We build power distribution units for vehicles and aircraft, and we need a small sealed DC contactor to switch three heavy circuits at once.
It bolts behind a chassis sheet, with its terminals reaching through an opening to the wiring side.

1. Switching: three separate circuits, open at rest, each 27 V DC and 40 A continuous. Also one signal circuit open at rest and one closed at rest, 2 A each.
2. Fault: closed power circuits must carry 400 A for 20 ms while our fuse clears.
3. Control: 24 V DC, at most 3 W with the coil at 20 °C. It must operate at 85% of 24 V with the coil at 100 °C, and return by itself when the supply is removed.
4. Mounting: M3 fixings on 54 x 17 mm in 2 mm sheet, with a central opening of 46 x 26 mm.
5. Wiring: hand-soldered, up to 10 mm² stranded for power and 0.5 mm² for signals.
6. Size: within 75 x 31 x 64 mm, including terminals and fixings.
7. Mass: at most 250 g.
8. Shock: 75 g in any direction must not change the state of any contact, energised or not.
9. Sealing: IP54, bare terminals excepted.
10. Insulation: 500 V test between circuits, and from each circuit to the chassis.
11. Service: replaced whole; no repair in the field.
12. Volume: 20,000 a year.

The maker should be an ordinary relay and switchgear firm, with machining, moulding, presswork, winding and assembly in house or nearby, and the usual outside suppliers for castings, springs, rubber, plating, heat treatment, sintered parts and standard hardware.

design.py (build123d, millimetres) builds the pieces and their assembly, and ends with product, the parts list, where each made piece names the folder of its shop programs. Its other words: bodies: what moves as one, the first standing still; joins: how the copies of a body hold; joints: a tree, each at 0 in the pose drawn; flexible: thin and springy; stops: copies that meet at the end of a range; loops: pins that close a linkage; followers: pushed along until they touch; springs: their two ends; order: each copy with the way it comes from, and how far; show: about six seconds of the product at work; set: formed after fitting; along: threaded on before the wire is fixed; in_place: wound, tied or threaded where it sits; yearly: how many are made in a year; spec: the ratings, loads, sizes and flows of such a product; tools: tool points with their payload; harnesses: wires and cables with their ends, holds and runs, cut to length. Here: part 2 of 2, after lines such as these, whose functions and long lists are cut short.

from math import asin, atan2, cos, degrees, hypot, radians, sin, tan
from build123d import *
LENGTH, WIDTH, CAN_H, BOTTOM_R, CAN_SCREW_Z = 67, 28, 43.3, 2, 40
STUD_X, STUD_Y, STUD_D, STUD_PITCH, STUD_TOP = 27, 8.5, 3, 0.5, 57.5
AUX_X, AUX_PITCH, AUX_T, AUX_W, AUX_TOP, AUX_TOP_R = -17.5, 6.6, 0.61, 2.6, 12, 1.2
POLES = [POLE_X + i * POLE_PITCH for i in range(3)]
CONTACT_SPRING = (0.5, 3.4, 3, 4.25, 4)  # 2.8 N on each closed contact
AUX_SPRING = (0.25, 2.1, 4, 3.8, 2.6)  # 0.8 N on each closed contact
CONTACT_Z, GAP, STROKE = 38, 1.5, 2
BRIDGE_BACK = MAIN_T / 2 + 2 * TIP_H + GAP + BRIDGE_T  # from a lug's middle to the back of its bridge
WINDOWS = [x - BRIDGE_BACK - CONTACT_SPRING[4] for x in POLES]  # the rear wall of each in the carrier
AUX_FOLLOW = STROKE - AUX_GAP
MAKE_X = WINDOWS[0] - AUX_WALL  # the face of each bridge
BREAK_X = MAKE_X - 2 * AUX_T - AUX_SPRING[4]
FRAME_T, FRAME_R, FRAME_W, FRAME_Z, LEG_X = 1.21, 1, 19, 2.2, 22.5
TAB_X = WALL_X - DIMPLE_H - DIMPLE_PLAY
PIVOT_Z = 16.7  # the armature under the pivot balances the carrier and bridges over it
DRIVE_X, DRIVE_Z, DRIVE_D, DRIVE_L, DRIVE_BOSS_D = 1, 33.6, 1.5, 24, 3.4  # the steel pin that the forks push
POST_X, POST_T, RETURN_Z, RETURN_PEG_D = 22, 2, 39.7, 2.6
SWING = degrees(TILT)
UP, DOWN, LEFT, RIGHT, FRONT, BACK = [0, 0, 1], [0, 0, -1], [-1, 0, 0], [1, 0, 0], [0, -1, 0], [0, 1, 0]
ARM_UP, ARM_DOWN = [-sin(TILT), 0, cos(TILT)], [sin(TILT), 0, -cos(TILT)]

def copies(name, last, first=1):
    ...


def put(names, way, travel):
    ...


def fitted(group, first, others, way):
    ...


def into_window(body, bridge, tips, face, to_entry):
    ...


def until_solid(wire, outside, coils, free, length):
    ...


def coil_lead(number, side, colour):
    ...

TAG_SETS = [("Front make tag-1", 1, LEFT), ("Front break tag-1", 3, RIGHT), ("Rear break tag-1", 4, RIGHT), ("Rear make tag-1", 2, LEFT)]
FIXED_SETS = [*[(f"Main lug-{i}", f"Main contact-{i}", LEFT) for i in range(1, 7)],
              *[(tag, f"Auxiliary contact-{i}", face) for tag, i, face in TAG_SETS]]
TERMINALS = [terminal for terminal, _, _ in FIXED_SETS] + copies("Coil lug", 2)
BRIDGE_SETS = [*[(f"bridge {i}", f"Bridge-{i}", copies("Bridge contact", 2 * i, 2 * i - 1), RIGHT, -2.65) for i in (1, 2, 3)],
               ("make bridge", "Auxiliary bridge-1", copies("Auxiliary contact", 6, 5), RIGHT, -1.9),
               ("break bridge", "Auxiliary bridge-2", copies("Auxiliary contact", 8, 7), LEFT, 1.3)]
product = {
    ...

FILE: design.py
    "joins": [
        *[[name, "Base-1", how] for name in TERMINALS for how in ("stake", "glue")],  # epoxy seals the slots, cured with the contacts on a gauge
        *[[f"Tag seal-{i}", other, "glue"] for i, (tag, _, _) in enumerate(TAG_SETS, 1) for other in ("Base-1", tag)],
        *[[tip, terminal, "stake"] for terminal, tip, _ in FIXED_SETS],
        *[[tip, bridge, "stake"] for _, bridge, tips, _, _ in BRIDGE_SETS for tip in tips],
        *[[name, "Frame-1", "press"] for name in copies("Stud", 4)],  # knurled; the nuts draw their heads square
        *[[name, "Frame-1", "press"] for name in copies("Pivot pin", 2)],  # knurled, against an anvil between the saddle's arms
        *[[name, "Upper pole-1", "press"] for name in copies("Pole dowel", 2)],
        *[[name, "Terminal cheek-1", "press"] for name in copies("Coil pin", 2)],
        *[["Winding-1", name, "solder"] for name in copies("Coil pin", 2)],
        *[[f"Nut-{i}", f"Stud-{i}", "glue"] for i in range(1, 5)],  # compound locks and seals the threads
        *[[name, "Core-1", "glue"] for name in copies("Core screw", 2)],  # thread lock
        *[[name, "Can-1", "glue"] for name in copies("Can screw", 2)],  # varnish locks and seals the heads
        *[[f"Nut lock-{i}", other, "glue"] for i in range(1, 5) for other in ("Base-1", f"Nut-{i}")],
        *[[name, "Armature-1", "stake"] for name in copies("Anti-stick pin", 2)],
        ["Seal-1", "Base-1", "glue"], ["Seal-1", "Can-1", "glue"],
        ["Liner-1", "Can-1", "glue"],  # varnish holds its edges flat while the can goes on
        ["Saddle-1", "Armature-1", "weld"],  # two spot welds
        ["Carrier-1", "Drive pin-1", "overmould"],
        *[["Core sleeve-1", name, "glue"] for name in ("Core-1", "Plain cheek-1", "Terminal cheek-1")],
        *[["Winding-1", name, "glue"] for name in ("Core sleeve-1", "Plain cheek-1", "Terminal cheek-1", "Coil wrap-1")],  # varnish
    ],
    "joints": [
        {"name": "armature", "type": "hinge", "on": "frame", "moves": "armature", "at": [0, 0, PIVOT_Z], "axis": BACK, "range": [0, SWING]},
        {"name": "carrier", "type": "slide", "on": "frame", "moves": "carrier", "at": [0, 0, DRIVE_Z], "axis": RIGHT, "range": [0, STROKE]},
        *[{"name": f"bridge {i}", "type": "slide", "on": "carrier", "moves": f"bridge {i}", "at": [x - BRIDGE_BACK, 0, CONTACT_Z],
           "axis": LEFT, "range": [0, until_solid(*CONTACT_SPRING)]} for i, x in enumerate(POLES, 1)],
        {"name": "make bridge", "type": "slide", "on": "carrier", "moves": "make bridge", "at": [MAKE_X, 0, CONTACT_Z],
         "axis": LEFT, "range": [0, until_solid(*AUX_SPRING)]},
        {"name": "break bridge", "type": "slide", "on": "carrier", "moves": "break bridge", "at": [BREAK_X, 0, CONTACT_Z],
         "axis": RIGHT, "range": [-AUX_FOLLOW, until_solid(*AUX_SPRING)]},
    ],
    "loops": [{"between": ["armature", "carrier"], "type": "slot", "at": [DRIVE_X, 0, DRIVE_Z], "axis": BACK, "along": ARM_UP}],
    "stops": [{"joint": "armature", "at": 0, "between": ["Armature-1", "Frame-1"]},
              {"joint": "armature", "at": SWING, "between": ["Anti-stick pin-1", "Upper pole-1"]},
              {"joint": "armature", "at": SWING, "between": ["Anti-stick pin-2", "Lower pole-1"]},
              *[{"joint": body, "at": 0 if face == RIGHT else -AUX_FOLLOW, "between": [bridge, "Carrier-1"]} for body, bridge, _, face, _ in BRIDGE_SETS]],
    "followers": [
        *[{"joint": f"bridge {i}", "between": [f"Bridge contact-{2 * i}", f"Main contact-{2 * i}"], "toward": -1} for i in (1, 2, 3)],
        {"joint": "make bridge", "between": ["Auxiliary contact-5", "Auxiliary contact-1"], "toward": -1},
        {"joint": "break bridge", "between": ["Auxiliary contact-7", "Auxiliary contact-3"], "toward": -1},
    ],
    "springs": [
        {"copy": "Return spring-1", "from": ["carrier", [POST_X, 0, RETURN_Z]], "to": ["frame", [TAB_X - FRAME_T, 0, RETURN_Z]]},
        *[{"copy": f"Contact spring-{i}", "from": ["carrier", [x, 0, CONTACT_Z]], "to": [f"bridge {i}", [x + CONTACT_SPRING[4], 0, CONTACT_Z]]}
          for i, x in enumerate(WINDOWS, 1)],
        {"copy": "Auxiliary spring-1", "from": ["break bridge", [BREAK_X + AUX_T, 0, CONTACT_Z]], "to": ["make bridge", [MAKE_X - AUX_T, 0, CONTACT_Z]]},
    ],
    "harnesses": [coil_lead(1, -1, "red"), coil_lead(2, 1, "blue")],
    "order": [
        {"group": "header", "steps": [
            *[fitted(terminal.lower(), terminal, tip, face) for terminal, tip, face in FIXED_SETS],
            {"put": ["Base-1"]}, *[put(f"@{terminal.lower()}", DOWN, 20) for terminal, _, _ in FIXED_SETS], put(copies("Coil lug", 2), DOWN, 20),
            {"put": copies("Tag seal", 4), "in_place": "poured"}]},
        {"group": "rocker", "steps": [
            {"put": ["Saddle-1"]}, put("Armature-1", ARM_UP, 35), put("Anti-stick pin-1", ARM_UP, 6), put("Anti-stick pin-2", ARM_DOWN, 6)]},
        fitted("pole", "Upper pole-1", copies("Pole dowel", 2), LEFT),
        {"group": "coil", "steps": [
            fitted("cheek", "Terminal cheek-1", copies("Coil pin", 2), RIGHT),
            {"put": ["Core-1"]}, {"put": ["Core sleeve-1"], "in_place": "wound"}, put("Plain cheek-1", LEFT, 5), put("@cheek", RIGHT, 5),
            {"put": ["Winding-1"], "in_place": "wound"}, {"put": ["Coil wrap-1"], "in_place": "wound"}]},
        {"group": "slide", "steps": [
            {"put": ["Drive pin-1"]}, put("Carrier-1", FRONT, 25),  # it is moulded round the pin, not slid on
            *[step for bridge_set in BRIDGE_SETS for step in into_window(*bridge_set)],
            put([*copies("Contact spring", 3), "Auxiliary spring-1"], FRONT, 15)]},
        {"group": "cover", "steps": [{"put": ["Can-1"]}, put("Liner-1", UP, 45)]},
        {"put": ["Frame-1"]}, put(copies("Stud", 4), DOWN, 25), put("Lower pole-1", UP, 45),
        put("@rocker", UP, 45), put("Pivot pin-1", FRONT, 5), put("Pivot pin-2", BACK, 5),
        {"put": ["@pole"], "path": [[2, 0, 0], [0, 0, 45]]},
        put("@coil", UP, 40), put("Core screw-1", LEFT, 15), put("Core screw-2", RIGHT, 15),
        put("@slide", UP, 30), put("Return spring-1", UP, 10),
        put("@header", UP, 35), put(copies("Nut", 4), UP, 15),  # a shim holds the armature half closed, and so all contacts open, as the header goes on
        {"put": ["Seal-1"], "in_place": "poured"},  # a wet bead that cures once the can is on
        put("@cover", DOWN, 45), put("Can screw-1", LEFT, 5), put("Can screw-2", RIGHT, 5),
        {"put": copies("Nut lock", 4), "in_place": "poured"},
    ],
    "show": [{"move": {"armature": angle}, "seconds": 1.5} for angle in (SWING, 0, SWING, 0)],
    # Volts and amps are the contacts', watts the coil's at 24 V; the IP number leaves out the bare lugs
    "spec": {"size": [LENGTH, WIDTH, STUD_TOP], "grams": 215, "volts": 27, "amps": 40, "ka": 0.4, "watts": 2.7, "ip": 54,
             "mates": [[name, "M3"] for name in copies("Stud", 4)],
             "swap": {"pull": DOWN, "grip": "Can-1", "live": False, "tools": True}},
}
